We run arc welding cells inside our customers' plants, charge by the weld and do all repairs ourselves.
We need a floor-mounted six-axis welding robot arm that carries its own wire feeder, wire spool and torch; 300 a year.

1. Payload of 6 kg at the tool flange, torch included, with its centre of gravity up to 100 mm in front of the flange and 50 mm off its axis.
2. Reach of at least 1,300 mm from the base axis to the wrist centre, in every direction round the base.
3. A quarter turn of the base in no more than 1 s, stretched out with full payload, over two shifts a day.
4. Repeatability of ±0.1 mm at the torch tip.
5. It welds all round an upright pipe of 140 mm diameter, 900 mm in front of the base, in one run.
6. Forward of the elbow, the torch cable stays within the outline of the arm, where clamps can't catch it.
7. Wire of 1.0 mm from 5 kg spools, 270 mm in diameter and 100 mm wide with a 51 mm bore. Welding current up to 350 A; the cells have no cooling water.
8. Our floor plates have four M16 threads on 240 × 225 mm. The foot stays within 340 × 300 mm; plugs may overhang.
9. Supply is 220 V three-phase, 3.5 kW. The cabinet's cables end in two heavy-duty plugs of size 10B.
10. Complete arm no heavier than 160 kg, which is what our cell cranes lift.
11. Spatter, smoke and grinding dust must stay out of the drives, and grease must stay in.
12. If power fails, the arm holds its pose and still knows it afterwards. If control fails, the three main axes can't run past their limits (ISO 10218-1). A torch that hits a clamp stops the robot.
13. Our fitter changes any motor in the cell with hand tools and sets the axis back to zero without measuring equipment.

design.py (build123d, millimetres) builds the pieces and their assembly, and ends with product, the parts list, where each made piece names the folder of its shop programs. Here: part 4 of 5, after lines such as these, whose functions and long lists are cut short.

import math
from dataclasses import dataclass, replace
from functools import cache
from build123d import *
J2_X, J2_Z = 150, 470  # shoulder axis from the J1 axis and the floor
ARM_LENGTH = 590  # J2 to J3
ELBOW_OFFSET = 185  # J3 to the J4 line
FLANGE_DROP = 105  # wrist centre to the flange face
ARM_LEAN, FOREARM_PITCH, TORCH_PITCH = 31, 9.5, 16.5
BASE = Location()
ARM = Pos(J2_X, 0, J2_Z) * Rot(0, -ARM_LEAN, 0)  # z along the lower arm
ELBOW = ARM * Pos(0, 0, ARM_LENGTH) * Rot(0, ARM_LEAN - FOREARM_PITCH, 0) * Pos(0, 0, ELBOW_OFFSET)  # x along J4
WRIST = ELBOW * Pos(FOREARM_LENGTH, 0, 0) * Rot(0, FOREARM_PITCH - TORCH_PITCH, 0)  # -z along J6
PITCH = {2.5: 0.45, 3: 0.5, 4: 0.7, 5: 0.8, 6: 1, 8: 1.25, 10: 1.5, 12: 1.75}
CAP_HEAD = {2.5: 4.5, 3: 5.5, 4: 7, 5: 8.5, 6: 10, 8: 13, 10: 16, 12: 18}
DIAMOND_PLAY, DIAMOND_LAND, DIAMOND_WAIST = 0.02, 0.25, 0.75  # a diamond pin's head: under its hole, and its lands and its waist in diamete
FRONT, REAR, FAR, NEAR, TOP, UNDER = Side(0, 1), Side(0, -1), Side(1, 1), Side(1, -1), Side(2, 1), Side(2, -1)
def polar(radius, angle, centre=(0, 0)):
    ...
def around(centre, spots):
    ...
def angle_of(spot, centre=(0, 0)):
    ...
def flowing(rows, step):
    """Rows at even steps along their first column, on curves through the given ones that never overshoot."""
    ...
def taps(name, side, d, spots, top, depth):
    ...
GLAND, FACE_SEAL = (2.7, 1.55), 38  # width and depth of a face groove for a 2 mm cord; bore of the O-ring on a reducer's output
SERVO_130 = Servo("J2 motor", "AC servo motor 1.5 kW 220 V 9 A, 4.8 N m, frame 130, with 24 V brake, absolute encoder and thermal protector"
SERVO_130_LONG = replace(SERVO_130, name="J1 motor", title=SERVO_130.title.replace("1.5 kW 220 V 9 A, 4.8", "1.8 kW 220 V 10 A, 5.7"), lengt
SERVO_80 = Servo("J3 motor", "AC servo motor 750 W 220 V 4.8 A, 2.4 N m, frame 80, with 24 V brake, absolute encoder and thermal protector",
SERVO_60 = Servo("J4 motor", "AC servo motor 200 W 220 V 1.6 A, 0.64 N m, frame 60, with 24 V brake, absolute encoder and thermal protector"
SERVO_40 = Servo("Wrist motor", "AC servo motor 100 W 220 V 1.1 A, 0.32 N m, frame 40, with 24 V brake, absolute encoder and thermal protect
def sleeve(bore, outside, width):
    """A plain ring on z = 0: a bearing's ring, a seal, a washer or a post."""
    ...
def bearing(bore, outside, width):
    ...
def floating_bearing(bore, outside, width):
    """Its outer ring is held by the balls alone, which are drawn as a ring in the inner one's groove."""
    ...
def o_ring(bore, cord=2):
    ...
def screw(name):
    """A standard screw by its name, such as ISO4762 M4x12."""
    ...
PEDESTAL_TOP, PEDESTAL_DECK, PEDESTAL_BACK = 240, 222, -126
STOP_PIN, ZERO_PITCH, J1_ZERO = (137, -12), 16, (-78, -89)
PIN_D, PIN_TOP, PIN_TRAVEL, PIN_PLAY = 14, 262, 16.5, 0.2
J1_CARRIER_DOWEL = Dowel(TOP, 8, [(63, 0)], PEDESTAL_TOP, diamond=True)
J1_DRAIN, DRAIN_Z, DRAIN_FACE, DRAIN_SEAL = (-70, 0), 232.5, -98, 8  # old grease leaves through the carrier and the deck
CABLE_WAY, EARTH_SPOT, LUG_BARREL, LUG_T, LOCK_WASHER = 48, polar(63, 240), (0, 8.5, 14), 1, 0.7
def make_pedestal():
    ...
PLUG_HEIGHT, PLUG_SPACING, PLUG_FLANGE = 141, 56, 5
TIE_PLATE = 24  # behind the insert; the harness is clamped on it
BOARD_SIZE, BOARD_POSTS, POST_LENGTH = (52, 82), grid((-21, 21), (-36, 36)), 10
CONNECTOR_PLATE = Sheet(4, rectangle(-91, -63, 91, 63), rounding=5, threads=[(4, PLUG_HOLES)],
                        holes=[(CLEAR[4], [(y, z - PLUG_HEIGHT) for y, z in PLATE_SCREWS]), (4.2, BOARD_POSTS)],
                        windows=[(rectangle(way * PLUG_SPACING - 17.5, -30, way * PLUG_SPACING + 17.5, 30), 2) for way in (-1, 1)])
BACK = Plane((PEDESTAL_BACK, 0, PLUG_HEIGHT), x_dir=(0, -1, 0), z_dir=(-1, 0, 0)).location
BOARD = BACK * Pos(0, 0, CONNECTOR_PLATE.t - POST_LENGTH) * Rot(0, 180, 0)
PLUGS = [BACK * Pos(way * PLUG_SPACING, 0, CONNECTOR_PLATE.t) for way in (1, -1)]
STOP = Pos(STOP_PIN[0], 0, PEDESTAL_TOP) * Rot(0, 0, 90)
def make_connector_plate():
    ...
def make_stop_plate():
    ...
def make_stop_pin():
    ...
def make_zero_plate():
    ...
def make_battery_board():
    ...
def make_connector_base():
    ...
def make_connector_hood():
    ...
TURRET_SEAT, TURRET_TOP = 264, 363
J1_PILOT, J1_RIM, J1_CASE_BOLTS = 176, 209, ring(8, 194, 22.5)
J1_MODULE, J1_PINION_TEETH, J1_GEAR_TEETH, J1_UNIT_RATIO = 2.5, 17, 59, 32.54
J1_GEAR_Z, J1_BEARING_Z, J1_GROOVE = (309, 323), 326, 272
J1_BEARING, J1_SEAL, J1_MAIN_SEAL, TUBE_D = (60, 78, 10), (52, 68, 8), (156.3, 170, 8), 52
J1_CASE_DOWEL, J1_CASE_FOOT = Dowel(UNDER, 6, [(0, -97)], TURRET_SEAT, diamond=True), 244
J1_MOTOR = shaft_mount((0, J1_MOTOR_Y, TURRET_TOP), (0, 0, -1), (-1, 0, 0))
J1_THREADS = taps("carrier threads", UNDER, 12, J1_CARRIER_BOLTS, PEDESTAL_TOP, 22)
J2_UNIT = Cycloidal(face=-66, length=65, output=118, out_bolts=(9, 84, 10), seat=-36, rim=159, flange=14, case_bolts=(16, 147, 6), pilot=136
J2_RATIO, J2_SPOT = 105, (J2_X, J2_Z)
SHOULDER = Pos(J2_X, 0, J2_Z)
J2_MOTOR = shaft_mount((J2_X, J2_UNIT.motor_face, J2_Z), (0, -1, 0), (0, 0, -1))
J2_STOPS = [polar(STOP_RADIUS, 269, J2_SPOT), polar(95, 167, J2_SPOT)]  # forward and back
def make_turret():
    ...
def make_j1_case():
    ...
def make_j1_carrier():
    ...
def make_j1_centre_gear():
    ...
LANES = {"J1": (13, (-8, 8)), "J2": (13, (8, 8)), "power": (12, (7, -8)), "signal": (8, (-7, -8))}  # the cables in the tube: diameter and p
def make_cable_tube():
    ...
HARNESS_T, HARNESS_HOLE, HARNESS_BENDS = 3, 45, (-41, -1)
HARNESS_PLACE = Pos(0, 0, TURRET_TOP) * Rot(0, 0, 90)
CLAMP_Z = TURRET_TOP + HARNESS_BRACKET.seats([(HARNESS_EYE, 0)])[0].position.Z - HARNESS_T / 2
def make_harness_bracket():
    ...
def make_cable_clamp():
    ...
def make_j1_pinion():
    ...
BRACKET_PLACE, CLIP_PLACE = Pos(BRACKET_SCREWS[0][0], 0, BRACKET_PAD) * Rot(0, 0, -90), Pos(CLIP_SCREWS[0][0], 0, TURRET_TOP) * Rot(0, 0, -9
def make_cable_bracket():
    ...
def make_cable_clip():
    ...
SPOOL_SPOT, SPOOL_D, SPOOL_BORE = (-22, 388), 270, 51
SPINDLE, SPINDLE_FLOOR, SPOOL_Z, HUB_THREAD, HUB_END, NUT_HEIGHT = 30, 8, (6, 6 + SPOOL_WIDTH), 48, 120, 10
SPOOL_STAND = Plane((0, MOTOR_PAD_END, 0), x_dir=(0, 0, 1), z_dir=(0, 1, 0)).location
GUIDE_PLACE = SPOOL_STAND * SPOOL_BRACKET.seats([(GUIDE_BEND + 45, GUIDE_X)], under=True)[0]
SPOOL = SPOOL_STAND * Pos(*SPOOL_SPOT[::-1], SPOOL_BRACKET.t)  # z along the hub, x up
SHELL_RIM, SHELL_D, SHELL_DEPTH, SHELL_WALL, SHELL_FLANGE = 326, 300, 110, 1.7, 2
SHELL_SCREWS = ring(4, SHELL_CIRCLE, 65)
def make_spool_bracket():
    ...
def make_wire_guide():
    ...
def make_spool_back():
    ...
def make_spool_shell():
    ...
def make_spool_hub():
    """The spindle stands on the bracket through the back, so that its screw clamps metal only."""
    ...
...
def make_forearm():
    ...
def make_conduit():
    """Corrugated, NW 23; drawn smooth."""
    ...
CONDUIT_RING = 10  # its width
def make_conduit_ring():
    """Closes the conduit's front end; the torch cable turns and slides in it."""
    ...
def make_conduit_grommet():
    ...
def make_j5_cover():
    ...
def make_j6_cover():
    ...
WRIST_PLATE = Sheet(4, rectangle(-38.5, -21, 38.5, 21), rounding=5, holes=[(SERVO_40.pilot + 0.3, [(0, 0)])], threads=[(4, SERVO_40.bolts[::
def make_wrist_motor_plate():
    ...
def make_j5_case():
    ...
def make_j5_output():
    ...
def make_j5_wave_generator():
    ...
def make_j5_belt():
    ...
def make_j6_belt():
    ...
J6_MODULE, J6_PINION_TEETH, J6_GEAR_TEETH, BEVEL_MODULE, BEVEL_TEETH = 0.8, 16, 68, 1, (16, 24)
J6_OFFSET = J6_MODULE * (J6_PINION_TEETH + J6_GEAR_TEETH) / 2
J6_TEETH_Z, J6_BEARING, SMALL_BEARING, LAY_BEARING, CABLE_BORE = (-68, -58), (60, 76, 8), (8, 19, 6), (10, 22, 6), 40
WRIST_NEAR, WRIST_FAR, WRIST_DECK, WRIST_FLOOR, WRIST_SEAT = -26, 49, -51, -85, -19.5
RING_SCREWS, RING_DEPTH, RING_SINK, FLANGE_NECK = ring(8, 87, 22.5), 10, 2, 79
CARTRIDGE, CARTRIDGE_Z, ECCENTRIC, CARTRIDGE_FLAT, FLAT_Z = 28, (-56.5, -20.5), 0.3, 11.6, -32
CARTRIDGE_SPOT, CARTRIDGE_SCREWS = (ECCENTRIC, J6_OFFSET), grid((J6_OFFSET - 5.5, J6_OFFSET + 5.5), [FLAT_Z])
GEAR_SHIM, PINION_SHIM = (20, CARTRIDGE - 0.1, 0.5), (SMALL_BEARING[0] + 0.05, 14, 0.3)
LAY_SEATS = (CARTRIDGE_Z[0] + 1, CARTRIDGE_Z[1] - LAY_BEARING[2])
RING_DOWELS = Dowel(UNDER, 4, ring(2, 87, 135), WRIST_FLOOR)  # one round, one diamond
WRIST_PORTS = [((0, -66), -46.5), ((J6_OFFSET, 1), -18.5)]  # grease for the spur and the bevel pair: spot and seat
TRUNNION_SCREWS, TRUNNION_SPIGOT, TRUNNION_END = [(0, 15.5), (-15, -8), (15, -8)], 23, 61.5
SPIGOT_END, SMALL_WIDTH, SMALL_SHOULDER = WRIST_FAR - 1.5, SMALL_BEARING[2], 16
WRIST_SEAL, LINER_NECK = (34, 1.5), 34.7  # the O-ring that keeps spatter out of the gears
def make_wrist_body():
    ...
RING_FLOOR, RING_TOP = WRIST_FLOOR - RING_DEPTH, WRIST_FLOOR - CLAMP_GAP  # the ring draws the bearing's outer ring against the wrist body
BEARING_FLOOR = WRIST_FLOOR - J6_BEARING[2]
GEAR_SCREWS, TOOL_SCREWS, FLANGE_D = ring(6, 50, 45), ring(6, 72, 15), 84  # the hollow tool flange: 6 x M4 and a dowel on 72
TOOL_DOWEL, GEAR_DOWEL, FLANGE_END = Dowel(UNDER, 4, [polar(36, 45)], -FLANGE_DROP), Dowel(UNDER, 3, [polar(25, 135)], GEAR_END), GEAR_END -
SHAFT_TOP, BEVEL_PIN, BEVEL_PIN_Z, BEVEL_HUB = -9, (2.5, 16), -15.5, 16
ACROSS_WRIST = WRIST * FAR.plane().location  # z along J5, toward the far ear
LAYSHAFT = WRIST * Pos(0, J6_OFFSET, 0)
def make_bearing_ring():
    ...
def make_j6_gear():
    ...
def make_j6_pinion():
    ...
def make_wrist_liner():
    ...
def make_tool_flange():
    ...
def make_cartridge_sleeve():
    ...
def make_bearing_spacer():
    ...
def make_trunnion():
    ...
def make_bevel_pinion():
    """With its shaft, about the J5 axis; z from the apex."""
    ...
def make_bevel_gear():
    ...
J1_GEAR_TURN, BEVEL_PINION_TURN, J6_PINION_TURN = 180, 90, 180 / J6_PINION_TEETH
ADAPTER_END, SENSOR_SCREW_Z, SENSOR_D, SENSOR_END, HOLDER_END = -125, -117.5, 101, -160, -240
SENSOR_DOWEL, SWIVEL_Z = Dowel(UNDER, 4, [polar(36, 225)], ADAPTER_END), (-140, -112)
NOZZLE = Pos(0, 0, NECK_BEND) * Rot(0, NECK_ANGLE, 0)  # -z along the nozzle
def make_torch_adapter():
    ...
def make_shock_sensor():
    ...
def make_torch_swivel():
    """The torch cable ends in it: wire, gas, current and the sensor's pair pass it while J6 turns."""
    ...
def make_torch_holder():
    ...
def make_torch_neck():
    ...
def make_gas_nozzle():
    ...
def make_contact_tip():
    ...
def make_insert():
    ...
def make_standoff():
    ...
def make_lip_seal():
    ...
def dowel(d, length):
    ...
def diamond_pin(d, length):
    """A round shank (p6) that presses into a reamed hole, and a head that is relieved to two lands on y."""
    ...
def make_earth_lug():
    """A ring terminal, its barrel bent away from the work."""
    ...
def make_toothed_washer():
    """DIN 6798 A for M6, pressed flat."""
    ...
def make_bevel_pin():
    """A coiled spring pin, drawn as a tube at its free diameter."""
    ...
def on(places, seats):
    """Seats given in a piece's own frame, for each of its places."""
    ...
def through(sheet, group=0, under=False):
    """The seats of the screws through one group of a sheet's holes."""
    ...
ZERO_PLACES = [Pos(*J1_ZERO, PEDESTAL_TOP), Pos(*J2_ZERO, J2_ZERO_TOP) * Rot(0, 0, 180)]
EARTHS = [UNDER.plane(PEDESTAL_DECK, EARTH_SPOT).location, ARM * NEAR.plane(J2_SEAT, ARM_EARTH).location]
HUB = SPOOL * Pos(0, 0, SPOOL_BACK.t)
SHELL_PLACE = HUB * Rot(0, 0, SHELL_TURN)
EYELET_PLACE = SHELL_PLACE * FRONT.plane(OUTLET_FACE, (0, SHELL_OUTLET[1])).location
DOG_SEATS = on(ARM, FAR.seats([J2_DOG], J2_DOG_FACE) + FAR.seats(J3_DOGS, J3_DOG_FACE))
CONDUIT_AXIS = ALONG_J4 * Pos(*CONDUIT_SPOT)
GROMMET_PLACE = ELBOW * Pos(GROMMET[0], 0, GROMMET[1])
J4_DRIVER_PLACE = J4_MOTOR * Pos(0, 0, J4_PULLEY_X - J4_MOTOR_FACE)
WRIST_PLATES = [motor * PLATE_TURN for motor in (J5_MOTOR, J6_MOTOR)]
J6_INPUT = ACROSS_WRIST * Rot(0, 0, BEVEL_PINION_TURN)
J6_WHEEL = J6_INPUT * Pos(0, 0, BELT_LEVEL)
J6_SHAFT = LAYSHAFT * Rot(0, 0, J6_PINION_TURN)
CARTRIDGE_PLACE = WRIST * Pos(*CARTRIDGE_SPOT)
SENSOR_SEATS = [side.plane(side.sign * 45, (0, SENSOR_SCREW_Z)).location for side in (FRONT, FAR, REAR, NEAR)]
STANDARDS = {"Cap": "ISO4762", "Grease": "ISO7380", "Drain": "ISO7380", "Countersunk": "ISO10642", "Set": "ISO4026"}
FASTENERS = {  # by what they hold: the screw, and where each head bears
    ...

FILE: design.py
    "under cover": ("Cap screw M4x8", on(UNDER_PLACE, through(UNDER_COVER, under=True))),
    "rear cover": ("Cap screw M4x10", on(ELBOW, REAR.seats(REAR_SCREWS, BARREL_REAR - COVER_WALL))),
    "harness block": ("Cap screw M3x10", on(ELBOW, REAR.seats(BLOCK_THREADS.spots, BARREL_REAR - COVER_WALL))),
    "feeder base": ("Cap screw M6x12", on(BASE_PLACE, through(FEEDER_BASE))),
    "feeder shelf": ("Cap screw M4x8", on(SHELF_PLACE, through(FEEDER_SHELF))),
    "feeder": ("Cap screw M6x12", on(SHELF_PLACE, through(FEEDER_SHELF, 1, under=True))),
    "J4 output": ("Cap screw M5x20", on(ELBOW, REAR.seats(J4_OUT_BOLTS, J4_FLANGE[0]))),
    "J5 motor": ("Cap screw M4x10", on(WRIST_PLATES[0], UNDER.seats(SERVO_40.bolts[::2], -SERVO_40.flange))),
    "J6 motor": ("Cap screw M4x10", on(WRIST_PLATES[1], UNDER.seats(SERVO_40.bolts[::2], -SERVO_40.flange))),
    "J5 motor plate": ("Cap screw M4x12", on(WRIST_PLATES[0], WRIST_PLATE.seats(PLATE_SLOTS))),
    "J6 motor plate": ("Cap screw M4x12", on(WRIST_PLATES[1], WRIST_PLATE.seats(PLATE_SLOTS))),
    "J5 driver": ("Set screw M3x3", [J5_MOTOR * ON_SHAFT * J5_PULLEY.screw_seat]),
    "J6 driver": ("Set screw M3x3", [J6_MOTOR * ON_SHAFT * J6_DRIVER.screw_seat]),
    "J5 pulley": ("Set screw M3x3", [J5_WHEEL * J5_PULLEY.screw_seat]),
    "J6 pulley": ("Set screw M4x4", [J6_WHEEL * J6_PULLEY.screw_seat]),
    "J5 cover": ("Cap screw M4x16", on(ELBOW, NEAR.seats(COVER_SCREWS[NEAR], -COVER_SEAT))),
    "J6 cover": ("Cap screw M4x16", on(ELBOW, FAR.seats(COVER_SCREWS[FAR], COVER_SEAT))),
    "J5 case": ("Cap screw M3x16", on(J5_AXIS, NEAR.seats(J5_CASE_BOLTS, -52))),
    "J5 output": ("Cap screw M4x12", on(WRIST, FAR.seats(J5_THREADS.spots, WRIST_SEAT))),
    "trunnion": ("Cap screw M3x12", on(WRIST, FAR.seats(TRUNNION_SCREWS, TRUNNION_END - 5.5))),
    "cartridge": ("Set screw M4x8", on(WRIST, FRONT.seats(CARTRIDGE_SCREWS, ECCENTRIC + CARTRIDGE_FLAT + 8))),
    "wrist grease": ("Drain plug M6x10", [WRIST * REAR.plane(seat, spot).location for spot, seat in WRIST_PORTS]),
    "bearing ring": ("Cap screw M4x16", on(WRIST, UNDER.seats(RING_SCREWS, RING_FLOOR + RING_SINK))),
    "tool flange": ("Cap screw M3x12", on(WRIST, UNDER.seats(GEAR_SCREWS, 6 - FLANGE_DROP))),
    "torch adapter": ("Cap screw M4x16", on(WRIST, UNDER.seats(TOOL_SCREWS, ADAPTER_END + 12))),
    "shock sensor": ("Cap screw M5x16", on(WRIST, SENSOR_SEATS)),
}
DOWELS = {  # by the joint that they clock: the dowel, its frame, and the piece that it is pressed into
    "J1 carrier": (J1_CARRIER_DOWEL, BASE, "Pedestal"),
    "J1 case": (J1_CASE_DOWEL, BASE, "Turret"),
    "J2 case": (J2_UNIT.case_dowel, SHOULDER, "Turret"),
    "J2 output": (J2_UNIT.out_dowel, ARM, "Lower arm"),
    "J3 output": (J3_UNIT.out_dowel, ARM * Pos(0, 0, ARM_LENGTH), "Lower arm"),
    "J3 case": (J3_UNIT.case_dowel, J3_AXIS, "Elbow"),
    "J4 case": (J4_CASE_DOWEL, ELBOW, "Elbow"),
    "J4 output": (J4_OUT_DOWEL, ELBOW, "Forearm"),
    "J5 case": (J5_CASE_DOWEL, J5_AXIS, "Forearm"),
    "J5 output": (J5_OUT_DOWEL, WRIST, "Wrist body"),
    "bearing ring": (replace(RING_DOWELS, spots=RING_DOWELS.spots[:1]), WRIST, "Wrist body"),
    "ring diamond": (replace(RING_DOWELS, spots=RING_DOWELS.spots[1:], diamond=True), WRIST, "Wrist body"),
    "tool flange": (GEAR_DOWEL, WRIST, "J6 gear"),
    "torch adapter": (TOOL_DOWEL, WRIST, "Tool flange"),
    "shock sensor": (SENSOR_DOWEL, WRIST, "Torch adapter"),
}


def standard(name):
    return f"{STANDARDS[name.split()[0]]} {name.split()[-1]}"


def all_of(name):
    """(what it holds, seat) for each screw of one kind."""
    return [(group, seat) for group, (kind, seats) in FASTENERS.items() if kind == name for seat in seats]


def screws(*groups):
    """The names of the screws of these groups."""
    return [f"{kind}-{k + 1}" for group in groups for kind in [FASTENERS[group][0]] for k, (holds, _) in enumerate(all_of(kind)) if holds == group]


def fitted(name):
    return [seat * screw(standard(name)) for _, seat in all_of(name)]


def all_dowels(name):
    """(what it clocks, solid) for each dowel of one size."""
    return [(group, place * seat * (diamond_pin if pin.diamond else dowel)(pin.d, pin.length)) for group, (pin, place, _) in DOWELS.items() if pin.name == name for seat in pin.seats]


def dowels(*groups):
    """The names of the dowels of these joints."""
    return [f"{kind}-{k + 1}" for group in groups for kind in [DOWELS[group][0].name] for k, (clocks, _) in enumerate(all_dowels(kind)) if clocks == group]


def pinned(name):
    return [solid for _, solid in all_dowels(name)]


# ---------------------------------------------------------------- the robot as a whole
GREY, DARK, BLACKENED = "#cfd0d2 paint", "#2c2c2d paint", "blackened steel"


def made(name, material, finish):
    return {name: {"folder": name.lower().replace(" ", "_"), "material": material, "finish": finish}}


def bought(name, title, finish, material, grams, threads=None):
    return {name: {"bought": title, "finish": finish, "material": material, "grams": grams, **({"threads": threads} if threads else {})}}


def unit(title, finish, material, parts):
    """The parts of one bought unit: name, grams and, if it has any, tapped holes."""
    return {k: v for name, grams, *holes in parts for k, v in bought(name, title, finish, material, grams, holes and holes[0].threads).items()}


def set_screw_thread(hole):
    return taps(hole.name, hole.side, hole.d, hole.spots, hole.top, hole.depth - 1)


def servo_pieces(servo):
    return unit(servo.title, DARK, "steel", [(f"{servo.name} {part}", round(servo.grams * share)) for part, share in zip(MOTOR_PARTS, (0.55, 0.22, 0.17, 0.06))])


def cycloidal_pieces(axis, reducer, title, grams):
    return unit(title, BLACKENED, "steel", [(f"{axis} reducer case", grams[0]), (f"{axis} reducer seal", grams[1]), (f"{axis} reducer carrier", grams[2], reducer.out_threads), (f"{axis} input gear", grams[3], set_screw_thread(reducer.set_thread))])


def pulley_piece(name, pulley, grams):
    return bought(name, pulley.title, "aluminium", "aluminium", grams, set_screw_thread(pulley.thread).threads)


def bearing_pieces(name, title, finish, grams):
    return unit(title, finish, "steel", [(f"{name} inner ring", 0.4 * grams), (f"{name} outer ring", 0.6 * grams)])


def one(*names):
    return [f"{name}-1" for name in names]


def copies(name, *numbers):
    return [f"{name}-{k}" for k in numbers]


MOTOR_PARTS = ("stator", "rotor", "brake", "encoder")
MOTORS = {"J1": (SERVO_130_LONG, 1, J1_MOTOR), "J2": (SERVO_130, 1, J2_MOTOR), "J3": (SERVO_80, 1, J3_MOTOR), "J4": (SERVO_60, 1, J4_MOTOR), "J5": (SERVO_40, 1, J5_MOTOR), "J6": (SERVO_40, 2, J6_MOTOR)}


def motor(axis, *parts):
    servo, number, _ = MOTORS[axis]
    return [f"{servo.name} {part}-{number}" for part in parts or MOTOR_PARTS]


def housing(axis):
    return motor(axis, "stator", "brake", "encoder")


def xyz(place, *point):
    return [round(v, 3) for v in (place * Pos(*point)).position]


def way(place, *direction):
    return [round(v, 6) for v in ((place * Pos(*direction)).position - place.position).normalized()]


def hinge(name, fixed, moves, place, axis, travel=None, **words):
    return {"name": name, "type": "hinge", "on": fixed, "moves": moves, "at": xyz(place, 0, 0, 0), "axis": way(place, *axis), **({"range": travel} if travel else {}), **words}


def overrun(bolt, dog, lean, end):
    """The joint's value at which a buffer meets a stop bolt's head; both are spots about the axis, each on its own link, and lean is the turn between the links as drawn."""
    a, b, apart = math.hypot(*bolt), math.hypot(*dog), (BUFFER[1] + CAP_HEAD[12]) / 2
    return round(end * (end * (angle_of(dog) + lean - angle_of(bolt)) % 360 - math.degrees(math.acos((a * a + b * b - apart * apart) / (2 * a * b)))), 1)


def put(names, place, side, travel):
    """One step of the assembly: the copies come from that side of place."""
    return {"put": [names] if isinstance(names, str) else names, "from": way(place, *side.way), "travel": travel}


def drive_in(*groups):
    """Each screw comes along its own axis."""
    steps = {}
    for group in groups:
        kind, seats = FASTENERS[group]
        for name, seat in zip(screws(group), seats):
            steps.setdefault((group, *way(seat, 0, 0, 1)), put([], seat, TOP, int(kind.split("x")[-1]) + 2))["put"].append(name)
    return list(steps.values())


def press_in(*groups):
    return [put(dowels(group), place, pin.side, pin.length) for group in groups for pin, place, _ in [DOWELS[group]]]


def led_in(name, place, *moves):
    """A step of several moves (side, travel), from the copy's place outward."""
    return {"put": [name], "path": [[travel * v for v in way(place, *side.way)] for side, travel in moves]}


def fit(names, place, side, travel, *groups):
    return [put(names, place, side, travel), *drive_in(*groups)]


def bench(name, first, *steps):
    """A group that is built aside."""
    return {"group": name, "steps": [{"put": [first] if isinstance(first, str) else first}, *steps]}


def wound(name):
    # A belt is a closed loop, laid on while its motor is slid back in the slots
    return {"put": [name], "in_place": "wound"}


def rings(name, number=1):
    return [f"{name} inner ring-{number}", f"{name} outer ring-{number}"]


def via(body, place, *points):
    """A stretch of a cable on one body: (point, heading) in place's frame."""
    return [[body, xyz(place, *point), way(place, *heading)] for point, heading in points]


def plug(body, axis, heading):
    """A cable's end in the side of a motor's plug; heading is in the motor's frame."""
    servo, _, place = MOTORS[axis]
    return via(body, place, (servo.socket - Vector(heading) * servo.plug / 2, heading))


def cable(d, *stretches):
    return {"d": d, "finish": "black rubber", "through": [point for stretch in stretches for point in stretch]}


# The harness's loops in the pedestal, at J2 and at J3, and its rise to the elbow's block: the middle of the bundle, its heading, and the way that the lanes' x points.
BASE_LOOP = [((2, -65, 146), (1, 0, 0.1), (0, 0.3, -0.9)), ((97, 0, 120), (0.4, 1, -0.9), (0.1, -0.7, -0.7)), ((2, 85, 37), (-1, 0, -0.2), (0.2, 0, -1)),
             ((-87, -5, 23), (0.1, -1, 0), (0.2, 0, -1)), ((-28, -72, 46), (1, -0.2, 0.6), (0.5, -0.1, -0.9)), ((28, -28, 132), (-0.2, 0.7, 1), (1, 0.1, 0.1))]
SHOULDER_LOOP = [((-48, -3, 530), (-0.7, 0.1, 1), (1, 0.2, 0.8)), ((-114, 11, 642), (0.1, -0.1, 1), (1, 0, -0.2)), ((-75, -1, 690), (1, -0.3, 0.3), (0.4, 0.3, -1)), ((-10, -25, 664), (1, -0.3, -0.8), (0.2, 1, 0))]
ELBOW_LOOP = [((12, -16, -333), (-0.9, 1, -0.6), (1, 0.7, -0.3)), ((-53, 35, -336), (-1, 0.6, 0.5), (0.5, 1, 0)), ((-106, 56, -262), (-0.3, 0.1, 1), (0, 1, -0.1)), ((-101, 59, -159), (0.5, 0, 1), (0, 1, 0))]
BLOCK_RISE = [((12, 57, -97), (1, -0.1, 1.2), (0, 1, 0)), ((22, 49, -56), (-0.2, -0.2, 1), (0, 1, 0.2)), ((33, 40, -15), (1, -0.2, 1.2), (0, 1, 0))]
TRUNK_RADIUS = 41  # of the bends inside the lower arm
# The loose coils of the wrist motors' leads in the elbow: angle about J4, x and radius.
J5_COIL = [(45, 138, 43), (90, 134, 46), (180, 131, 41), (450, 144, 55), (630, 136, 29), (720, 162, 18)]
J6_COIL = [(45, 139, 33), (90, 142, 36), (180, 121, 35), (450, 119, 45), (675, 138, 30), (765, 170, 16)]
INSERT_X, BLOCK_REAR, BLOCK_FRONT = PEDESTAL_BACK + 12, BARREL_REAR - 14, BARREL_REAR + 16


def bundled(body, place, stations, lane):
    """One cable's stretch along a bundle."""
    return [via(body, place * Plane(middle, x_dir=across, z_dir=heading).location, ((*lane, 0), TOP.way))[0] for middle, heading, across in stations]


def riser(name, side, z):
    """From a connector's tie plate round the pedestal and up the tube to the turret's clamp: 1 m free, so that J1 twists it 180 degrees a metre."""
    lane = LANES[name][1]
    return [*via("pedestal", BASE, *(((x, side * PLUG_SPACING, z), FRONT.way) for x in (INSERT_X, INSERT_X + TIE_PLATE))), *bundled("pedestal", BASE, BASE_LOOP[side > 0:], lane),
            *via("pedestal", BASE, ((*lane, PEDESTAL_DECK - 4), TOP.way)), *via("turret", BASE, ((*lane, CLAMP_Z + 5), TOP.way))]


def arm_bend(end, lane):
    """The quarter turn between the arm's lower (0) or upper (1) grommet and its waist."""
    inward = 1 - 2 * end
    centre = (GROMMET_LEVELS[end] - 4, CABLE_HOLES[end][1] + inward * TRUNK_RADIUS)
    return [((lane, *polar(TRUNK_RADIUS, angle, centre)), (0, *polar(1, angle - 90))) for angle in range(270 - 90 * end, 179 - 90 * end, -45)]


def trunk(name, side, z):
    """From the pedestal to the elbow's block. One loop pays out over the shoulder as J2 leans forward, one winds round the J3 reducer's neck; each lies between two clamps."""
    lane, (low, high) = TRUNK_LANES[name], ((y + 8, spot[1]) for y, spot in zip(GROMMET_LEVELS, CABLE_HOLES))
    return cable(LANES[name][0], riser(name, side, z), bundled("turret", BASE, SHOULDER_LOOP, (lane, 0)),
                 via("lower arm", ARM, ((lane, *low), NEAR.way), *arm_bend(0, lane), *arm_bend(1, lane), ((lane, *high), FAR.way)),
                 bundled("elbow", ELBOW, ELBOW_LOOP, (lane, 0)), via("elbow", TRUNK_CLAMP, ((lane, 0, -4), TOP.way), ((lane, 0, 4), TOP.way)),
                 bundled("elbow", ELBOW, BLOCK_RISE, (lane, 0)), via("elbow", ELBOW, ((BLOCK_REAR, BLOCK_SPOT[0] + lane, 2), FRONT.way)))


def wrist_lead(axis, contact, coil, lane, heading):
    """From the elbow's block in two loose turns, which open and close as J4 turns, and on through J4 above the torch cable."""
    points = [Vector(BLOCK_FRONT, *contact), *(Vector(x, *polar(radius, angle)) for angle, x, radius in flowing(coil, 45)), Vector(J4_SEAT, lane, 12)]
    turns = [(b, (c - b).normalized() + (b - a).normalized()) for a, b, c in zip(points, points[1:], points[2:])]
    return cable(6, via("elbow", ELBOW, (points[0], FRONT.way), *turns), via("forearm", ELBOW, (points[-1], FRONT.way), ((ROOT_ROOM[0][0] + 5, lane, 12), FRONT.way)), plug("forearm", axis, heading))


def earth(*stretches):
    return {**cable(3.5, *stretches), "finish": "#8fb02c plastic"}


if __name__ == "__main__":
    zero_plate, base, hood, motor_plate, standoff, post = make_zero_plate(), make_connector_base(), make_connector_hood(), make_wrist_motor_plate(), make_standoff(), make_motor_post()
    j1_inner, j1_outer = bearing(*J1_BEARING)
    ear_inner, ear_outer = floating_bearing(*EAR_BEARING)
    j6_inner, j6_outer = bearing(*J6_BEARING)
    small_inner, small_outer = bearing(*SMALL_BEARING)
    lay_inner, lay_outer = bearing(*LAY_BEARING)
    small_seats, lay_seats = [ACROSS_WRIST * Pos(0, 0, SPIGOT_END + z) for z in (0, SMALL_WIDTH)], [LAYSHAFT * Pos(0, 0, z) for z in LAY_SEATS]
    lug, washer, insert, thumb_screw, buffer, grip = make_earth_lug(), make_toothed_washer(), make_insert(), make_thumb_screw(), make_stop_buffer(), make_arm_grommet()

    assembly = Compound(children=[
        BASE * make_pedestal(),  # Pedestal-1
        BACK * make_connector_plate(),  # Connector plate-1
        PLUGS[0] * base,  # Connector base-1
        PLUGS[0] * hood,  # Connector hood-1
        PLUGS[1] * base,  # Signal connector base-1
        PLUGS[1] * hood,  # Signal connector hood-1
        *[BACK * Pos(*spot, CONNECTOR_PLATE.t) * Rot(0, 180, 0) * standoff for spot in BOARD_POSTS],  # Standoff
        BOARD * make_battery_board(),  # Battery board-1
        *[place * lug for place in EARTHS],  # Earth lug
        *[place * Pos(0, 0, LUG_T) * washer for place in EARTHS],  # Toothed washer
        STOP * make_stop_plate(),  # Stop plate-1
        Pos(*STOP_PIN) * make_stop_pin(),  # Stop pin-1
        *[place * zero_plate for place in ZERO_PLACES],  # Zero plate
        BASE * make_cable_tube(),  # Cable tube-1
        HARNESS_PLACE * make_harness_bracket(),  # Harness bracket-1
        Pos(0, 0, CLAMP_Z) * make_cable_clamp(),  # Cable clamp-1
        BASE * make_j1_carrier(),  # J1 reducer carrier-1
        BASE * make_j1_case(),  # J1 reducer case-1
        Pos(0, 0, J1_CASE_FOOT) * sleeve(*J1_MAIN_SEAL),  # J1 reducer seal-1
        Pos(*J1_DRAIN, PEDESTAL_TOP + GLAND[1] / 2) * o_ring(DRAIN_SEAL),  # Drain O-ring-1
        Rot(0, 0, J1_GEAR_TURN) * make_j1_centre_gear(),  # J1 centre gear-1
        Pos(0, 0, J1_GROOVE) * o_ring(J1_PILOT - 4),  # J1 O-ring-1
        Pos(0, 0, J1_BEARING_Z) * j1_inner,  # J1 bearing inner ring-1
        Pos(0, 0, J1_BEARING_Z) * j1_outer,  # J1 bearing outer ring-1
        Pos(0, 0, TURRET_TOP - J1_SEAL[2]) * make_lip_seal(),  # Lip seal-1
        BASE * make_turret(),  # Turret-1
        J1_MOTOR * SERVO_130_LONG.stator(),  # J1 motor stator-1
        J1_MOTOR * SERVO_130_LONG.rotor(),  # J1 motor rotor-1
        J1_MOTOR * SERVO_130_LONG.brake(),  # J1 motor brake-1
        J1_MOTOR * SERVO_130_LONG.encoder(),  # J1 motor encoder-1
        J2_MOTOR * SERVO_130.stator(),  # J2 motor stator-1
        J2_MOTOR * SERVO_130.rotor(),  # J2 motor rotor-1
        J2_MOTOR * SERVO_130.brake(),  # J2 motor brake-1
        J2_MOTOR * SERVO_130.encoder(),  # J2 motor encoder-1
        *[place * SERVO_130.seal_place * o_ring(SERVO_130.pilot, SERVO_130.cord) for place in (J1_MOTOR, J2_MOTOR)],  # Motor O-ring
        J3_MOTOR * SERVO_80.seal_place * o_ring(SERVO_80.pilot, SERVO_80.cord),  # J3 motor O-ring-1
        *[ARM * Pos(0, reducer.face + GLAND[1] / 2, z) * Rot(90, 0, 0) * o_ring(FACE_SEAL) for reducer, z in ((J2_UNIT, 0), (J3_UNIT, ARM_LENGTH))],  # Output O-ring
        J1_MOTOR * make_j1_pinion(),  # J1 pinion-1
        BRACKET_PLACE * make_cable_bracket(),  # Cable bracket-1
        CLIP_PLACE * make_cable_clip(),  # Cable clip-1
        SHOULDER * J2_UNIT.case(),  # J2 reducer case-1
        SHOULDER * J2_UNIT.seal(),  # J2 reducer seal-1
        ARM * J2_UNIT.carrier(),  # J2 reducer carrier-1
        J2_MOTOR * J2_UNIT.input_gear(),  # J2 input gear-1
        SHOULDER * FAR.plane(J2_UNIT.groove).location * o_ring(J2_UNIT.pilot - 4),  # J2 O-ring-1
        SPOOL_STAND * make_spool_bracket(),  # Spool bracket-1
        GUIDE_PLACE * make_wire_guide(),  # Wire guide-1
        GUIDE_PLACE * make_wire_bush(),  # Wire bush-1
        SPOOL * make_spool_back(),  # Spool back-1
        *[seat * insert for seat in on(SHELL_PLACE, TOP.seats(SHELL_SCREWS, 0))],  # Insert
        HUB * make_spool_hub(),  # Spool hub-1
        HUB * make_spool_drum(),  # Spool drum-1
        HUB * make_spool(),  # Wire spool-1
        HUB * make_spool_nut(),  # Spool nut-1
        SHELL_PLACE * make_spool_shell(),  # Spool shell-1
        EYELET_PLACE * make_wire_eyelet(),  # Wire eyelet-1
        *[seat * thumb_screw for seat in on(SHELL_PLACE, TOP.seats(SHELL_SCREWS, SHELL_FLANGE))],  # Thumb screw
        ARM * make_lower_arm(),  # Lower arm-1
        ARM * make_shoulder_cap(),  # Shoulder cap-1
        ARM * make_elbow_cap(),  # Elbow cap-1
        *[ARM * FAR.plane(y, spot).location * grip for spot, y in zip(CABLE_HOLES, GROMMET_LEVELS)],  # Arm grommet
        *[seat * buffer for seat in DOG_SEATS],  # Stop buffer
        CHANNEL * make_channel_cover(),  # Channel cover-1
        ELBOW * make_elbow(),  # Elbow-1
        J3_AXIS * J3_UNIT.case(),  # J3 reducer case-1
        J3_AXIS * J3_UNIT.seal(),  # J3 reducer seal-1
        ARM * Pos(0, 0, ARM_LENGTH) * J3_UNIT.carrier(),  # J3 reducer carrier-1
        J3_MOTOR * J3_UNIT.input_gear(),  # J3 input gear-1
        J3_AXIS * FAR.plane(J3_UNIT.groove).location * o_ring(J3_UNIT.pilot - 4),  # J3 O-ring-1
        J3_MOTOR * SERVO_80.stator(),  # J3 motor stator-1
        J3_MOTOR * SERVO_80.rotor(),  # J3 motor rotor-1
        J3_MOTOR * SERVO_80.brake(),  # J3 motor brake-1
        J3_MOTOR * SERVO_80.encoder(),  # J3 motor encoder-1
        ELBOW * make_j4_case(),  # J4 reducer case-1
        ELBOW * make_j4_output(),  # J4 reducer output-1
        ELBOW * make_j4_wave_generator(),  # J4 wave generator-1
        J4_WHEEL * J4_PULLEY.part(),  # J4 pulley-1
        J4_DRIVER_PLACE * J4_DRIVER.part(),  # J4 motor pulley-1
        ELBOW * make_j4_belt(),  # J4 belt-1
        J4_MOTOR * SERVO_60.stator(),  # J4 motor stator-1
        J4_MOTOR * SERVO_60.rotor(),  # J4 motor rotor-1
        J4_MOTOR * SERVO_60.brake(),  # J4 motor brake-1
        J4_MOTOR * SERVO_60.encoder(),  # J4 motor encoder-1
        J4_PLATE_PLACE * make_j4_motor_plate(),  # J4 motor plate-1
        *[ELBOW * Pos(0, *spot) * post for spot in J4_POSTS],  # Motor post
        ALONG_J4 * make_guide_tube(),  # Guide tube-1
        ELBOW * make_rear_cover(),  # Rear cover-1
        ALONG_J4 * Pos(0, 0, BARREL_REAR - (COVER_WALL + 6) / 2) * make_torch_grommet(),  # Torch grommet-1
        ELBOW * make_harness_block(),  # Harness block-1
        TRUNK_PLACE * make_trunk_bracket(),  # Trunk bracket-1
        TRUNK_CLAMP * make_elbow_grommet(),  # Elbow grommet-1
        SIDE_PLACE * make_side_cover(),  # Side cover-1

        GUARD_PLACE * make_front_guard(),  # Front guard-1
        UNDER_PLACE * make_under_cover(),  # Under cover-1
        ELBOW * make_under_pad(),  # Under pad-1
        GROMMET_PLACE * make_grommet(),  # Grommet-1
        BASE_PLACE * make_feeder_base(),  # Feeder base-1
        SHELF_PLACE * make_feeder_shelf(),  # Feeder shelf-1
        ELBOW * make_feeder_chassis(),  # Feeder chassis-1
        ELBOW * make_feeder_hood(),  # Feeder hood-1
        ELBOW * make_feeder_drive(),  # Feeder motor-1
        ELBOW * make_feeder_rolls(),  # Feeder rolls-1
        ELBOW * make_forearm(),  # Forearm-1
        CONDUIT_AXIS * Pos(0, 0, CONDUIT_X[0]) * make_conduit(),  # Conduit-1
        CONDUIT_AXIS * Pos(0, 0, sum(SPATTER_WALL) / 2) * make_conduit_grommet(),  # Conduit grommet-1
        CONDUIT_AXIS * Pos(0, 0, CONDUIT_X[1] - CONDUIT_RING) * make_conduit_ring(),  # Conduit ring-1
        ELBOW * make_j5_cover(),  # J5 cover-1
        ELBOW * make_j6_cover(),  # J6 cover-1
        *[place * SERVO_40.stator() for place in (J5_MOTOR, J6_MOTOR)],  # Wrist motor stator
        *[place * SERVO_40.rotor() for place in (J5_MOTOR, J6_MOTOR)],  # Wrist motor rotor
        *[place * SERVO_40.brake() for place in (J5_MOTOR, J6_MOTOR)],  # Wrist motor brake
        *[place * SERVO_40.encoder() for place in (J5_MOTOR, J6_MOTOR)],  # Wrist motor encoder
        *[place * motor_plate for place in WRIST_PLATES],  # Wrist motor plate
        *[place * J5_PULLEY.part() for place in (J5_MOTOR * ON_SHAFT, J5_WHEEL)],  # J5 pulley
        J6_MOTOR * ON_SHAFT * J6_DRIVER.part(),  # J6 motor pulley-1
        J6_WHEEL * J6_PULLEY.part(),  # J6 pulley-1
        ELBOW * make_j5_belt(),  # J5 belt-1
        ELBOW * make_j6_belt(),  # J6 belt-1
        J5_AXIS * make_j5_case(),  # J5 reducer case-1
        WRIST * make_j5_output(),  # J5 reducer output-1
        J5_AXIS * make_j5_wave_generator(),  # J5 wave generator-1
        ACROSS_WRIST * Pos(0, 0, FORE_HALF - EAR_BEARING[2]) * ear_inner,  # Ear bearing inner ring-1
        ACROSS_WRIST * Pos(0, 0, FORE_HALF - EAR_BEARING[2]) * ear_outer,  # Ear bearing outer ring-1
        WRIST * make_wrist_body(),  # Wrist body-1
        ACROSS_WRIST * make_trunnion(),  # Trunnion-1
        J6_INPUT * Pos(0, 0, J6_OFFSET) * make_bevel_pinion(),  # Bevel pinion-1
        J6_SHAFT * make_bevel_gear(),  # Bevel gear-1
        J6_SHAFT * FRONT.plane(-BEVEL_PIN[1] / 2, (0, BEVEL_PIN_Z)).location * make_bevel_pin(),  # Bevel pin-1
        J6_SHAFT * make_j6_pinion(),  # J6 pinion-1
        CARTRIDGE_PLACE * make_cartridge_sleeve(),  # Cartridge sleeve-1
        LAYSHAFT * make_bearing_spacer(),  # Bearing spacer-1
        CARTRIDGE_PLACE * Pos(0, 0, CARTRIDGE_Z[1]) * sleeve(*GEAR_SHIM),  # Gear shim-1
        ACROSS_WRIST * Pos(0, 0, SPIGOT_END - PINION_SHIM[2]) * sleeve(*PINION_SHIM),  # Pinion shim-1
        *[place * lay_inner for place in lay_seats],  # Layshaft bearing inner ring
        *[place * lay_outer for place in lay_seats],  # Layshaft bearing outer ring
        *[place * small_inner for place in small_seats],  # Small bearing inner ring
        *[place * small_outer for place in small_seats],  # Small bearing outer ring
        WRIST * make_j6_gear(),  # J6 gear-1
        WRIST * Pos(0, 0, BEARING_FLOOR) * j6_inner,  # J6 bearing inner ring-1
        WRIST * Pos(0, 0, BEARING_FLOOR) * j6_outer,  # J6 bearing outer ring-1
        WRIST * make_wrist_liner(),  # Wrist liner-1
        WRIST * Pos(0, 0, J6_TEETH_Z[1] + 1.8) * o_ring(*WRIST_SEAL),  # Wrist O-ring-1
        WRIST * make_bearing_ring(),  # Bearing ring-1
        WRIST * make_tool_flange(),  # Tool flange-1
        WRIST * make_torch_adapter(),  # Torch adapter-1
        WRIST * make_shock_sensor(),  # Shock sensor-1
        WRIST * Pos(0, 0, SWIVEL_Z[0]) * make_torch_swivel(),  # Torch swivel-1
        WRIST * make_torch_holder(),  # Torch holder-1
        WRIST * make_torch_neck(),  # Torch neck-1
        WRIST * NOZZLE * make_gas_nozzle(),  # Gas nozzle-1
        WRIST * NOZZLE * make_contact_tip(),  # Contact tip-1
        *fitted("Cap screw M3x6"),  # Cap screw M3x6
        *fitted("Cap screw M3x10"),  # Cap screw M3x10
        *fitted("Cap screw M3x12"),  # Cap screw M3x12
        *fitted("Cap screw M3x16"),  # Cap screw M3x16
        *fitted("Cap screw M4x8"),  # Cap screw M4x8
        *fitted("Cap screw M4x10"),  # Cap screw M4x10
        *fitted("Cap screw M4x12"),  # Cap screw M4x12
        *fitted("Cap screw M4x16"),  # Cap screw M4x16
        *fitted("Cap screw M5x12"),  # Cap screw M5x12
        *fitted("Cap screw M5x16"),  # Cap screw M5x16
        *fitted("Cap screw M5x20"),  # Cap screw M5x20
        *fitted("Cap screw M6x10"),  # Cap screw M6x10
        *fitted("Cap screw M6x12"),  # Cap screw M6x12
        *fitted("Cap screw M6x16"),  # Cap screw M6x16
        *fitted("Cap screw M6x20"),  # Cap screw M6x20
        *fitted("Cap screw M6x25"),  # Cap screw M6x25
        *fitted("Cap screw M8x16"),  # Cap screw M8x16
        *fitted("Cap screw M8x25"),  # Cap screw M8x25
        *fitted("Cap screw M8x30"),  # Cap screw M8x30
        *fitted("Cap screw M10x16"),  # Cap screw M10x16
        *fitted("Cap screw M10x35"),  # Cap screw M10x35
        *fitted("Cap screw M12x20"),  # Cap screw M12x20
        *fitted("Cap screw M12x35"),  # Cap screw M12x35
        *fitted("Countersunk screw M5x30"),  # Countersunk screw M5x30
        *fitted("Countersunk screw M5x40"),  # Countersunk screw M5x40
        *fitted("Drain plug M6x10"),  # Drain plug M6x10
        *fitted("Grease plug M6x10"),  # Grease plug M6x10
        *fitted("Set screw M3x3"),  # Set screw M3x3
        *fitted("Set screw M4x4"),  # Set screw M4x4
        *fitted("Set screw M4x8"),  # Set screw M4x8
        *fitted("Set screw M5x5"),  # Set screw M5x5
        *pinned("Dowel 3x8"),  # Dowel 3x8
        *pinned("Dowel 4x12"),  # Dowel 4x12
        *pinned("Diamond pin 3x8"),  # Diamond pin 3x8
        *pinned("Diamond pin 4x12"),  # Diamond pin 4x12
        *pinned("Diamond pin 6x16"),  # Diamond pin 6x16
        *pinned("Diamond pin 8x20"),  # Diamond pin 8x20
    ])

    torch = "air-cooled robot MIG torch 350 A, 22 degrees, with shock sensor and endless rotary coupling for current, gas and the sensor's pair"
    feeder = "four-roll MIG feeder unit 24 V 80 W"
    power_plug = "heavy-duty connector size 10B with earth contact and two levers, keyed modules 9 x 40 A and 12 x 10 A"
    signal_plug = "heavy-duty connector size 10B with earth contact and two levers, keyed modules 17 x 10 A and 50 x 4 A"
    bevel_pair = f"of a lapped, case-hardened spiral pair, module {BEVEL_MODULE}"
    shim = "shim ring DIN 988, {:.0f} x {:.0f} x {}"
    hub = f"spool hub with friction brake, for a {SPOOL_BORE} mm bore"
    hub_thread = {"d": HUB_THREAD, "pitch": 2, "from": [0, 0, HUB_END], "to": [0, 0, SPOOL_Z[1] - 6]}
    pieces = {
        **made("Pedestal", "cast iron", DARK), **made("Turret", "ductile iron", DARK),
        **{k: v for name in ("Lower arm", "Elbow", "Forearm", "J5 cover", "J6 cover", "Wrist body") for k, v in made(name, "aluminium A356", GREY).items()},
        **{k: v for name in ("Shoulder cap", "Elbow cap", "Rear cover") for k, v in made(name, "ABS", GREY.replace("paint", "plastic")).items()},
        **{k: v for name in ("Side cover", "Under cover") for k, v in made(name, "steel DC01", DARK).items()},
        **{k: v for name in ("Connector plate", "Channel cover", "Front guard", "Feeder base", "Feeder shelf") for k, v in made(name, "mild steel S235", DARK).items()},
        **{k: v for name in ("Cable bracket", "Cable clip", "Spool bracket", "Harness bracket", "Trunk bracket") for k, v in made(name, "structural steel S355", DARK).items()},
        **made("Stop plate", "structural steel S355", BLACKENED), **made("Stop pin", "alloy steel 42CrMo4", "zinc steel"), **made("Zero plate", "stainless steel 304", "stainless steel"),
        **made("J4 motor plate", "mild steel S235", "zinc steel"), **made("Wrist motor plate", "mild steel S235", "zinc steel"),
        **made("Battery board", "FR4", "green"), **made("Cable tube", "steel C45", BLACKENED), **made("Guide tube", "acetal (POM)", "white plastic"), **made("Wrist liner", "acetal (POM)", "white plastic"),
        **{k: v for name in ("J1 pinion", "J6 pinion", "J6 gear") for k, v in made(name, "alloy steel 42CrMo4", "steel").items()},
        **made("Tool flange", "steel C45", BLACKENED), **made("Bearing ring", "mild steel S235", BLACKENED),
        **made("Trunnion", "aluminium 7075-T6", "black anodised aluminium"), **made("Cartridge sleeve", "steel C45", "steel"), **made("Bearing spacer", "steel C45", "steel"),
        **made("Wire guide", "phenolic laminate", "#b5653a plastic"), **made("Torch adapter", "phenolic laminate", "black plastic"),
        **made("Spool back", "PET", "clear"), **made("Spool shell", "PC", "clear"),
        **servo_pieces(SERVO_130_LONG), **servo_pieces(SERVO_130), **servo_pieces(SERVO_80), **servo_pieces(SERVO_60), **servo_pieces(SERVO_40),
        **unit(f"hollow cycloidal reducer size 50C, {J1_UNIT_RATIO}:1, 490 N m, with oil seal", BLACKENED, "steel", [("J1 reducer case", 3200), ("J1 reducer seal", 40), ("J1 reducer carrier", 7000, J1_THREADS), ("J1 centre gear", 1900)]),
        **cycloidal_pieces("J2", J2_UNIT, f"cycloidal reducer size 42N, {J2_RATIO}:1, 412 N m", (2000, 30, 3800, 210)),
        **cycloidal_pieces("J3", J3_UNIT, f"cycloidal reducer size 20, {J3_RATIO}:1, 170 N m", (1200, 20, 1900, 130)),
        **unit(f"large-bore hollow strain wave reducer size 32, {J4_RATIO}:1, with crossed roller bearing", "steel", "steel", [("J4 reducer case", 1000, J4_THREADS), ("J4 reducer output", 900), ("J4 wave generator", 500)]),
        **unit(f"flat strain wave reducer size 17, {J5_RATIO}:1, with crossed roller bearing", "steel", "steel", [("J5 reducer case", 210), ("J5 reducer output", 250, J5_THREADS), ("J5 wave generator", 90)]),
        **bearing_pieces("J1 bearing", "ball bearing 6812-2RS, 60 x 78 x 10", "steel", 105), **bearing_pieces("Ear bearing", "ball bearing 6810-2RS, 50 x 65 x 7", BLACKENED, 52),
        **bearing_pieces("J6 bearing", "sealed crossed roller bearing 60 x 76 x 8", "steel", 90),
        **{f"{name} bearing {part} ring": {"bought": f"BEARING {size}"} for name, size in (("Small", 698), ("Layshaft", 6900)) for part in ("inner", "outer")},
        **bought("Gear shim", shim.format(*GEAR_SHIM), "steel", "steel", 1.2), **bought("Pinion shim", shim.format(*PINION_SHIM), "steel", "steel", 0.25),
        **bought("Lip seal", "radial shaft seal 52 x 68 x 8", "black rubber", "rubber NBR", 20),
        **{f"{axis} O-ring": {"bought": f"ORING {pilot - 4}x2"} for axis, pilot in (("J1", J1_PILOT), ("J2", J2_UNIT.pilot), ("J3", J3_UNIT.pilot))},
        **{name: {"bought": f"ORING {bore}x{cord}"} for name, bore, cord in (("Motor O-ring", SERVO_130.pilot, SERVO_130.cord), ("J3 motor O-ring", SERVO_80.pilot, SERVO_80.cord), ("Output O-ring", FACE_SEAL, 2), ("Drain O-ring", DRAIN_SEAL, 2), ("Wrist O-ring", *WRIST_SEAL))},
        **pulley_piece("J4 pulley", J4_PULLEY, 60), **pulley_piece("J4 motor pulley", J4_DRIVER, 42), **pulley_piece("J5 pulley", J5_PULLEY, 9), **pulley_piece("J6 pulley", J6_PULLEY, 62), **pulley_piece("J6 motor pulley", J6_DRIVER, 5),
        **bought("J4 belt", "timing belt 355-5M, 9 wide", "black rubber", "rubber", 12), **bought("J5 belt", "timing belt 810-3M, 6 wide", "black rubber", "rubber", 12), **bought("J6 belt", "timing belt 738-3M, 6 wide", "black rubber", "rubber", 11),
        **bought("Bevel pinion", f"bevel pinion on its shaft, {BEVEL_TEETH[0]} teeth, {bevel_pair}", "steel", "steel", 20),
        **bought("Bevel gear", f"bevel gear with pin hole, {BEVEL_TEETH[1]} teeth, {bevel_pair}", "steel", "steel", 18),
        **bought("Motor post", "hexagon spacer M5 x 20, male and female", "zinc steel", "steel", 14, [*POST_THREAD.threads, {"male": True, "d": 5, "pitch": PITCH[5], "from": [BULKHEAD, 0, 0], "to": [BULKHEAD + 6.5, 0, 0]}]),
        **unit(power_plug, "#c4c5c7 paint", "aluminium", [("Connector base", 230), ("Connector hood", 220)]),
        **unit(signal_plug, "#c4c5c7 paint", "aluminium", [("Signal connector base", 230), ("Signal connector hood", 220)]),
        **bought("Harness block", "keyed modular bulkhead connector with earth contact, 8 x 16 A, 17 x 10 A and 36 x 4 A", "black plastic", "PA6", 90, BLOCK_THREADS.threads),
        **bought("Cable clamp", f"slit clamping grommet for four cables, for a {HARNESS_HOLE} mm hole", "black rubber", "rubber EPDM", 14),
        **bought("Elbow grommet", f"slit clamping grommet for two cables, for a {CABLE_HOLE_D} mm hole in a 4 mm wall", "black rubber", "rubber EPDM", 10),
        **bought("Torch grommet", f"slit grommet for an {TORCH_CABLE} mm cable, for a {TORCH_WAY} mm hole in a {COVER_WALL + 6} mm wall", "black rubber", "rubber EPDM", 8),
        **bought("Under pad", "self-adhesive pad of cellular rubber, {} x {} x {}".format(*PAD_SIZE), "black rubber", "rubber EPDM", 1),
        **bought("Conduit ring", f"silicone sealing ring for conduit NW 23 and an {TORCH_CABLE} mm cable", "black rubber", "rubber", 2),
        **bought("Conduit", "corrugated conduit NW 23, cut to length", "black plastic", "PA6", 14), **bought("Conduit grommet", f"grommet for conduit NW 23, for a {CONDUIT_HOLE} mm hole", "black rubber", "rubber EPDM", 7),
        **bought("Stop buffer", "polyurethane buffer ring {} x {} x {}, 90 Shore A".format(*BUFFER), "black rubber", "TPU", 3),
        **bought("Wire bush", "insulating wire inlet bush with a push-in socket for 8 mm conduit", "black plastic", "acetal (POM)", 3), **bought("Wire eyelet", "ceramic wire guide eyelet for a 12 mm hole", "white plastic", "ceramic", 2),
        **bought("Thumb screw", "knurled thumb screw M3 x 8", "stainless steel", "stainless steel 304", 3, [{"male": True, "d": 3, "pitch": PITCH[3], "from": [0, 0, 0], "to": [0, 0, -8]}]),
        **bought("Arm grommet", f"slit clamping grommet for two cables, for a {CABLE_HOLE_D} mm hole in a 15 mm wall", "black rubber", "rubber EPDM", 17), **bought("Earth lug", "ring terminal M6, 2.5 mm2", "zinc steel", "copper", 2),
        **bought("Grommet", "blind grommet for a 30 mm hole", "black rubber", "rubber EPDM", 12),
        **bought("Spool hub", hub, "aluminium", "aluminium", 160), **bought("Spool drum", hub, "black plastic", "PA6", 140, [{"male": True, **hub_thread}]),
        **bought("Spool nut", f"spool hub nut M{HUB_THREAD} x 2", "black plastic", "PA6", 20, [{"male": False, **hub_thread}]),
        **bought("Wire spool", "spool D270 with 5 kg of 1.0 mm welding wire", "#e4e4e4 plastic", "PS", 5400),
        **bought("Feeder hood", feeder, GREY, "steel", 1100), **bought("Feeder chassis", feeder, "black plastic", "PA6-GF30", 900, FEEDER_THREADS.threads),
        **bought("Feeder motor", feeder, DARK, "steel", 1500), **bought("Feeder rolls", feeder, "steel", "steel", 700),
        **bought("Shock sensor", torch, "#e8e8ea paint", "aluminium", 750), **bought("Torch holder", torch, "#2c2c2d plastic", "PA6-GF30", 300), **bought("Torch neck", torch, "stainless steel", "copper", 290),
        **bought("Torch swivel", torch, "brass", "brass C360", 110), **bought("Gas nozzle", torch, "stainless steel", "copper", 40), **bought("Contact tip", torch, "copper", "copper", 12),
        "Standoff": {"bought": f"STANDOFF M3x{POST_LENGTH}"}, "Insert": {"bought": "INSERT M3x6"}, **{pin.name: {"bought": f"ISO2338 {pin.d}x{pin.length}"} for pin, _, _ in DOWELS.values() if not pin.diamond},
        **{k: v for pin, _, _ in DOWELS.values() if pin.diamond
           for k, v in bought(pin.name, f"diamond dowel pin {pin.d} x {pin.length}, hardened and ground, shank p6, head {pin.d - DIAMOND_PLAY}", "steel", "steel", round(0.0053 * pin.d ** 2 * pin.length, 1)).items()},
        **bought("Bevel pin", "coiled spring pin ISO 8748, {} x {}".format(*BEVEL_PIN), BLACKENED, "spring steel", 0.5), **bought("Toothed washer", "toothed lock washer DIN 6798 A, M6", "zinc steel", "spring steel", 0.4),
        **{kind: {"bought": standard(kind), "finish": BLACKENED if kind.split()[0] in ("Cap", "Set", "Drain") else "stainless steel"} for kind, _ in FASTENERS.values()},
    }

    bodies = {
        "pedestal": one("Pedestal"),
        "stop pin": one("Stop pin"),
        "turret": [*one("Turret", "J1 reducer case", "J1 reducer seal", "J1 O-ring", "J1 bearing outer ring", "Lip seal", "Cable bracket", "Cable clip", "Harness bracket", "Cable clamp", "J2 reducer case", "J2 reducer seal", "J2 O-ring",
                        "Spool bracket", "Wire guide", "Wire bush", "Spool back", "Spool hub", "Spool shell", "Wire eyelet"),
                   "Zero plate-2", *copies("Motor O-ring", 1, 2), *copies("Insert", 1, 2, 3, 4), *copies("Thumb screw", 1, 2, 3, 4), *housing("J1"), *housing("J2"), *dowels("J1 case", "J2 case"),
                   *screws("J1 case", "J1 motor", "J1 grease", "cable bracket", "cable clip", "harness bracket", "J2 zero", "J2 case", "J2 motor", "J2 stops", "J2 grease", "spool bracket", "wire guide", "spool hub")],
        "J1 input": one("J1 centre gear", "J1 bearing inner ring"),
        "J1 rotor": [*motor("J1", "rotor"), "J1 pinion-1", *screws("J1 pinion")],
        "J2 rotor": [*motor("J2", "rotor"), "J2 input gear-1", *screws("J2 input")],
        "spool": one("Spool drum", "Wire spool", "Spool nut"),
        "lower arm": [*one("Lower arm", "J2 reducer carrier", "J3 reducer carrier", "Shoulder cap", "Elbow cap", "Channel cover"), *copies("Output O-ring", 1, 2), *copies("Arm grommet", 1, 2), *copies("Stop buffer", 1, 2, 3),
                      "Earth lug-2", "Toothed washer-2", *dowels("J2 output", "J3 output"), *screws("J2 output", "J3 output", "dogs", "arm earth", "drains", "shoulder cap", "elbow cap", "channel cover")],
        "elbow": [*one("Elbow", "J3 reducer case", "J3 reducer seal", "J3 O-ring", "J3 motor O-ring", "J4 reducer case", "J4 belt", "J4 motor plate", "Rear cover", "Harness block", "Side cover", "Front guard", "Under cover", "Grommet",
                       "Trunk bracket", "Elbow grommet", "Torch grommet", "Under pad", "Feeder base", "Feeder shelf", "Feeder chassis", "Feeder hood", "Feeder motor", "Feeder rolls"), *copies("Motor post", 1, 2), *housing("J3"), *housing("J4"), *dowels("J3 case", "J4 case"),
                  *screws("J3 case", "J3 motor", "J3 stops", "J3 grease", "trunk bracket", "J4 case", "J4 motor", "J4 motor plate", "side cover", "front guard", "under cover", "rear cover", "harness block", "feeder base", "feeder shelf", "feeder")],
        "J3 rotor": [*motor("J3", "rotor"), "J3 input gear-1", *screws("J3 input")],
        "J4 input": [*one("J4 wave generator", "J4 pulley"), *screws("J4 pulley")],
        "J4 rotor": [*motor("J4", "rotor"), "J4 motor pulley-1", *screws("J4 driver")],
        "forearm": [*one("Forearm", "J4 reducer output", "Guide tube", "Conduit", "Conduit grommet", "Conduit ring", "J5 cover", "J6 cover", "J5 belt", "J6 belt", "J5 reducer case", "Ear bearing outer ring"), *copies("Wrist motor plate", 1, 2), *housing("J5"), *housing("J6"),
                    *dowels("J4 output", "J5 case"), *screws("J4 output", "J5 motor", "J6 motor", "J5 motor plate", "J6 motor plate", "J5 cover", "J6 cover", "J5 case")],
        "J5 input": ["J5 wave generator-1", "J5 pulley-2", *screws("J5 pulley")],
        "J5 rotor": [*motor("J5", "rotor"), "J5 pulley-1", *screws("J5 driver")],
        "J6 rotor": [*motor("J6", "rotor"), "J6 motor pulley-1", *screws("J6 driver")],
        "wrist": [*one("Wrist body", "J5 reducer output", "Trunnion", "Ear bearing inner ring", "Cartridge sleeve", "Bearing spacer", "Gear shim", "Bearing ring", "J6 bearing outer ring", "Wrist O-ring"),
                  *copies("Small bearing outer ring", 1, 2), *copies("Layshaft bearing outer ring", 1, 2), *dowels("J5 output", "bearing ring", "ring diamond"), *screws("J5 output", "trunnion", "cartridge", "wrist grease", "bearing ring")],
        "J6 input": [*one("Bevel pinion", "Pinion shim", "J6 pulley"), *copies("Small bearing inner ring", 1, 2), *screws("J6 pulley")],
        "layshaft": [*one("J6 pinion", "Bevel gear", "Bevel pin"), *copies("Layshaft bearing inner ring", 1, 2)],
        "flange": [*one("Tool flange", "J6 gear", "Wrist liner", "J6 bearing inner ring", "Torch adapter", "Shock sensor", "Torch holder", "Torch neck", "Gas nozzle", "Contact tip"),
                   *dowels("tool flange", "torch adapter", "shock sensor"), *screws("tool flange", "torch adapter", "shock sensor")],
        "swivel": one("Torch swivel"),
    }

    X, Y, Z = FRONT.way, FAR.way, TOP.way
    elbow_bend, wrist_bend = ARM_LEAN - FOREARM_PITCH, 90 + FOREARM_PITCH - TORCH_PITCH
    joints = [
        hinge("J1", "pedestal", "turret", Pos(0, 0, TURRET_SEAT), Z, [-180, 180]),
        hinge("J2", "turret", "lower arm", SHOULDER * Pos(0, J2_UNIT.face, 0), Y, [ARM_LEAN - 90, ARM_LEAN + 140]),
        hinge("J3", "lower arm", "elbow", J3_AXIS * Pos(0, J3_UNIT.face, 0), NEAR.way, [elbow_bend - 84, elbow_bend + 205]),
        hinge("J4", "elbow", "forearm", ELBOW * Pos(J4_FACE, 0, 0), X, [-170, 170]),
        hinge("J5", "forearm", "wrist", J5_AXIS, Y, [-wrist_bend - 120, 120 - wrist_bend]),
        hinge("J6", "wrist", "flange", WRIST * Pos(0, 0, BEARING_FLOOR), UNDER.way, [-360, 360]),
        hinge("J1 input", "turret", "J1 input", Pos(0, 0, J1_BEARING_Z), Z),
        hinge("J4 input", "elbow", "J4 input", J4_WHEEL, Z),
        hinge("J5 input", "forearm", "J5 input", J5_WHEEL, Z),
        hinge("J6 input", "wrist", "J6 input", J6_WHEEL, Z),
        hinge("layshaft", "wrist", "layshaft", LAYSHAFT * Pos(0, 0, CARTRIDGE_Z[1]), Z),
        *(hinge(f"{axis} rotor", body, f"{axis} rotor", MOTORS[axis][2], Z) for axis, body in zip(MOTORS, ("turret", "turret", "elbow", "elbow", "forearm", "forearm"))),
        hinge("spool", "turret", "spool", HUB, Z, holds_by=one("Spool hub", "Spool drum")),
        hinge("swivel", "flange", "swivel", WRIST * Pos(0, 0, SWIVEL_Z[0]), Z),
        {"name": "stop pin", "type": "slide", "on": "pedestal", "moves": "stop pin", "at": [*STOP_PIN, PEDESTAL_TOP], "axis": Y, "range": [end * PIN_TRAVEL - STOP_PIN[1] for end in (-1, 1)]},
    ]
    # The J1 dog meets the stop pin wherever this was left, and takes it along to the slot's end, which it reaches at 181.5 degrees either way.
    j2_bolts, j3_bolts, j3_dogs = around((-J2_X, -J2_Z), J2_STOPS), around((0, ELBOW_OFFSET), J3_STOPS), around((0, -ARM_LENGTH), J3_DOGS)
    stops = [
        *({"joint": "stop pin", "at": end * PIN_TRAVEL - STOP_PIN[1], "between": one("Stop pin", "Stop plate")} for end in (-1, 1)),
        *({"joint": "J2", "at": overrun(j2_bolts[k], J2_DOG, ARM_LEAN, end), "between": ["Stop buffer-1", screws("J2 stops")[k]]} for k, end in enumerate((1, -1))),
        *({"joint": "J3", "at": overrun(j3_bolts[k], j3_dogs[k], elbow_bend, end), "between": [f"Stop buffer-{k + 2}", screws("J3 stops")[k]]} for k, end in enumerate((1, -1))),
    ]
    # J5 turns the J6 train as well, which the controller makes good; the couples leave that out
    couples = [
        {"follows": "J1 input", "drive": "J1", "ratio": J1_UNIT_RATIO, "between": one("J1 centre gear", "J1 reducer carrier"), "unit": True},
        {"follows": "J1 rotor", "drive": "J1 input", "ratio": J1_GEAR_TEETH / J1_PINION_TEETH, "between": one("J1 pinion", "J1 centre gear")},
        {"follows": "J2 rotor", "drive": "J2", "ratio": -J2_RATIO, "between": one("J2 input gear", "J2 reducer carrier"), "unit": True},
        {"follows": "J3 rotor", "drive": "J3", "ratio": -J3_RATIO, "between": one("J3 input gear", "J3 reducer carrier"), "unit": True},
        {"follows": "J4 input", "drive": "J4", "ratio": -J4_RATIO, "between": one("J4 wave generator", "J4 reducer output"), "unit": True},
        {"follows": "J4 rotor", "drive": "J4 input", "between": one("J4 motor pulley", "J4 pulley"), "belt": "J4 belt-1"},
        {"follows": "J5 input", "drive": "J5", "ratio": J5_RATIO, "between": one("J5 wave generator", "J5 reducer output"), "unit": True},
        {"follows": "J5 rotor", "drive": "J5 input", "between": copies("J5 pulley", 1, 2), "belt": "J5 belt-1"},
        {"follows": "layshaft", "drive": "J6", "ratio": J6_GEAR_TEETH / J6_PINION_TEETH, "between": one("J6 pinion", "J6 gear")},
        {"follows": "J6 input", "drive": "layshaft", "ratio": BEVEL_TEETH[1] / BEVEL_TEETH[0], "between": one("Bevel pinion", "Bevel gear")},
        {"follows": "J6 rotor", "drive": "J6 input", "between": one("J6 motor pulley", "J6 pulley"), "belt": "J6 belt-1"},
    ]
    # The drives limit each peak to what the reducer, or at J6 the gears, bear.
    ratings = {"J1": (430, 1200, 165), "J2": (410, 1020, 155), "J3": (170, 420, 200), "J4": (35, 98, 290), "J5": (17, 43, 315), "J6": (6.2, 12, 925)}  # N m rated and peak, degrees a second
    drives = [{"joint": axis, "by": motor(axis, "stator", "rotor"), "rated": rated, "peak": peak, "speed": speed, "brake": True, **({"with": "J5"} if axis == "J6" else {})} for axis, (rated, peak, speed) in ratings.items()]

    order = [
        {"put": one("Pedestal")},
        put("Earth lug-1", BASE, UNDER, 20), *fit("Toothed washer-1", BASE, UNDER, 20, "earth", "J1 drain"),
        put("Stop pin-1", BASE, TOP, 10), *fit("Stop plate-1", BASE, TOP, 25, "stop plate"),
        *fit("Zero plate-1", BASE, TOP, 10, "J1 zero"), *press_in("J1 carrier"),
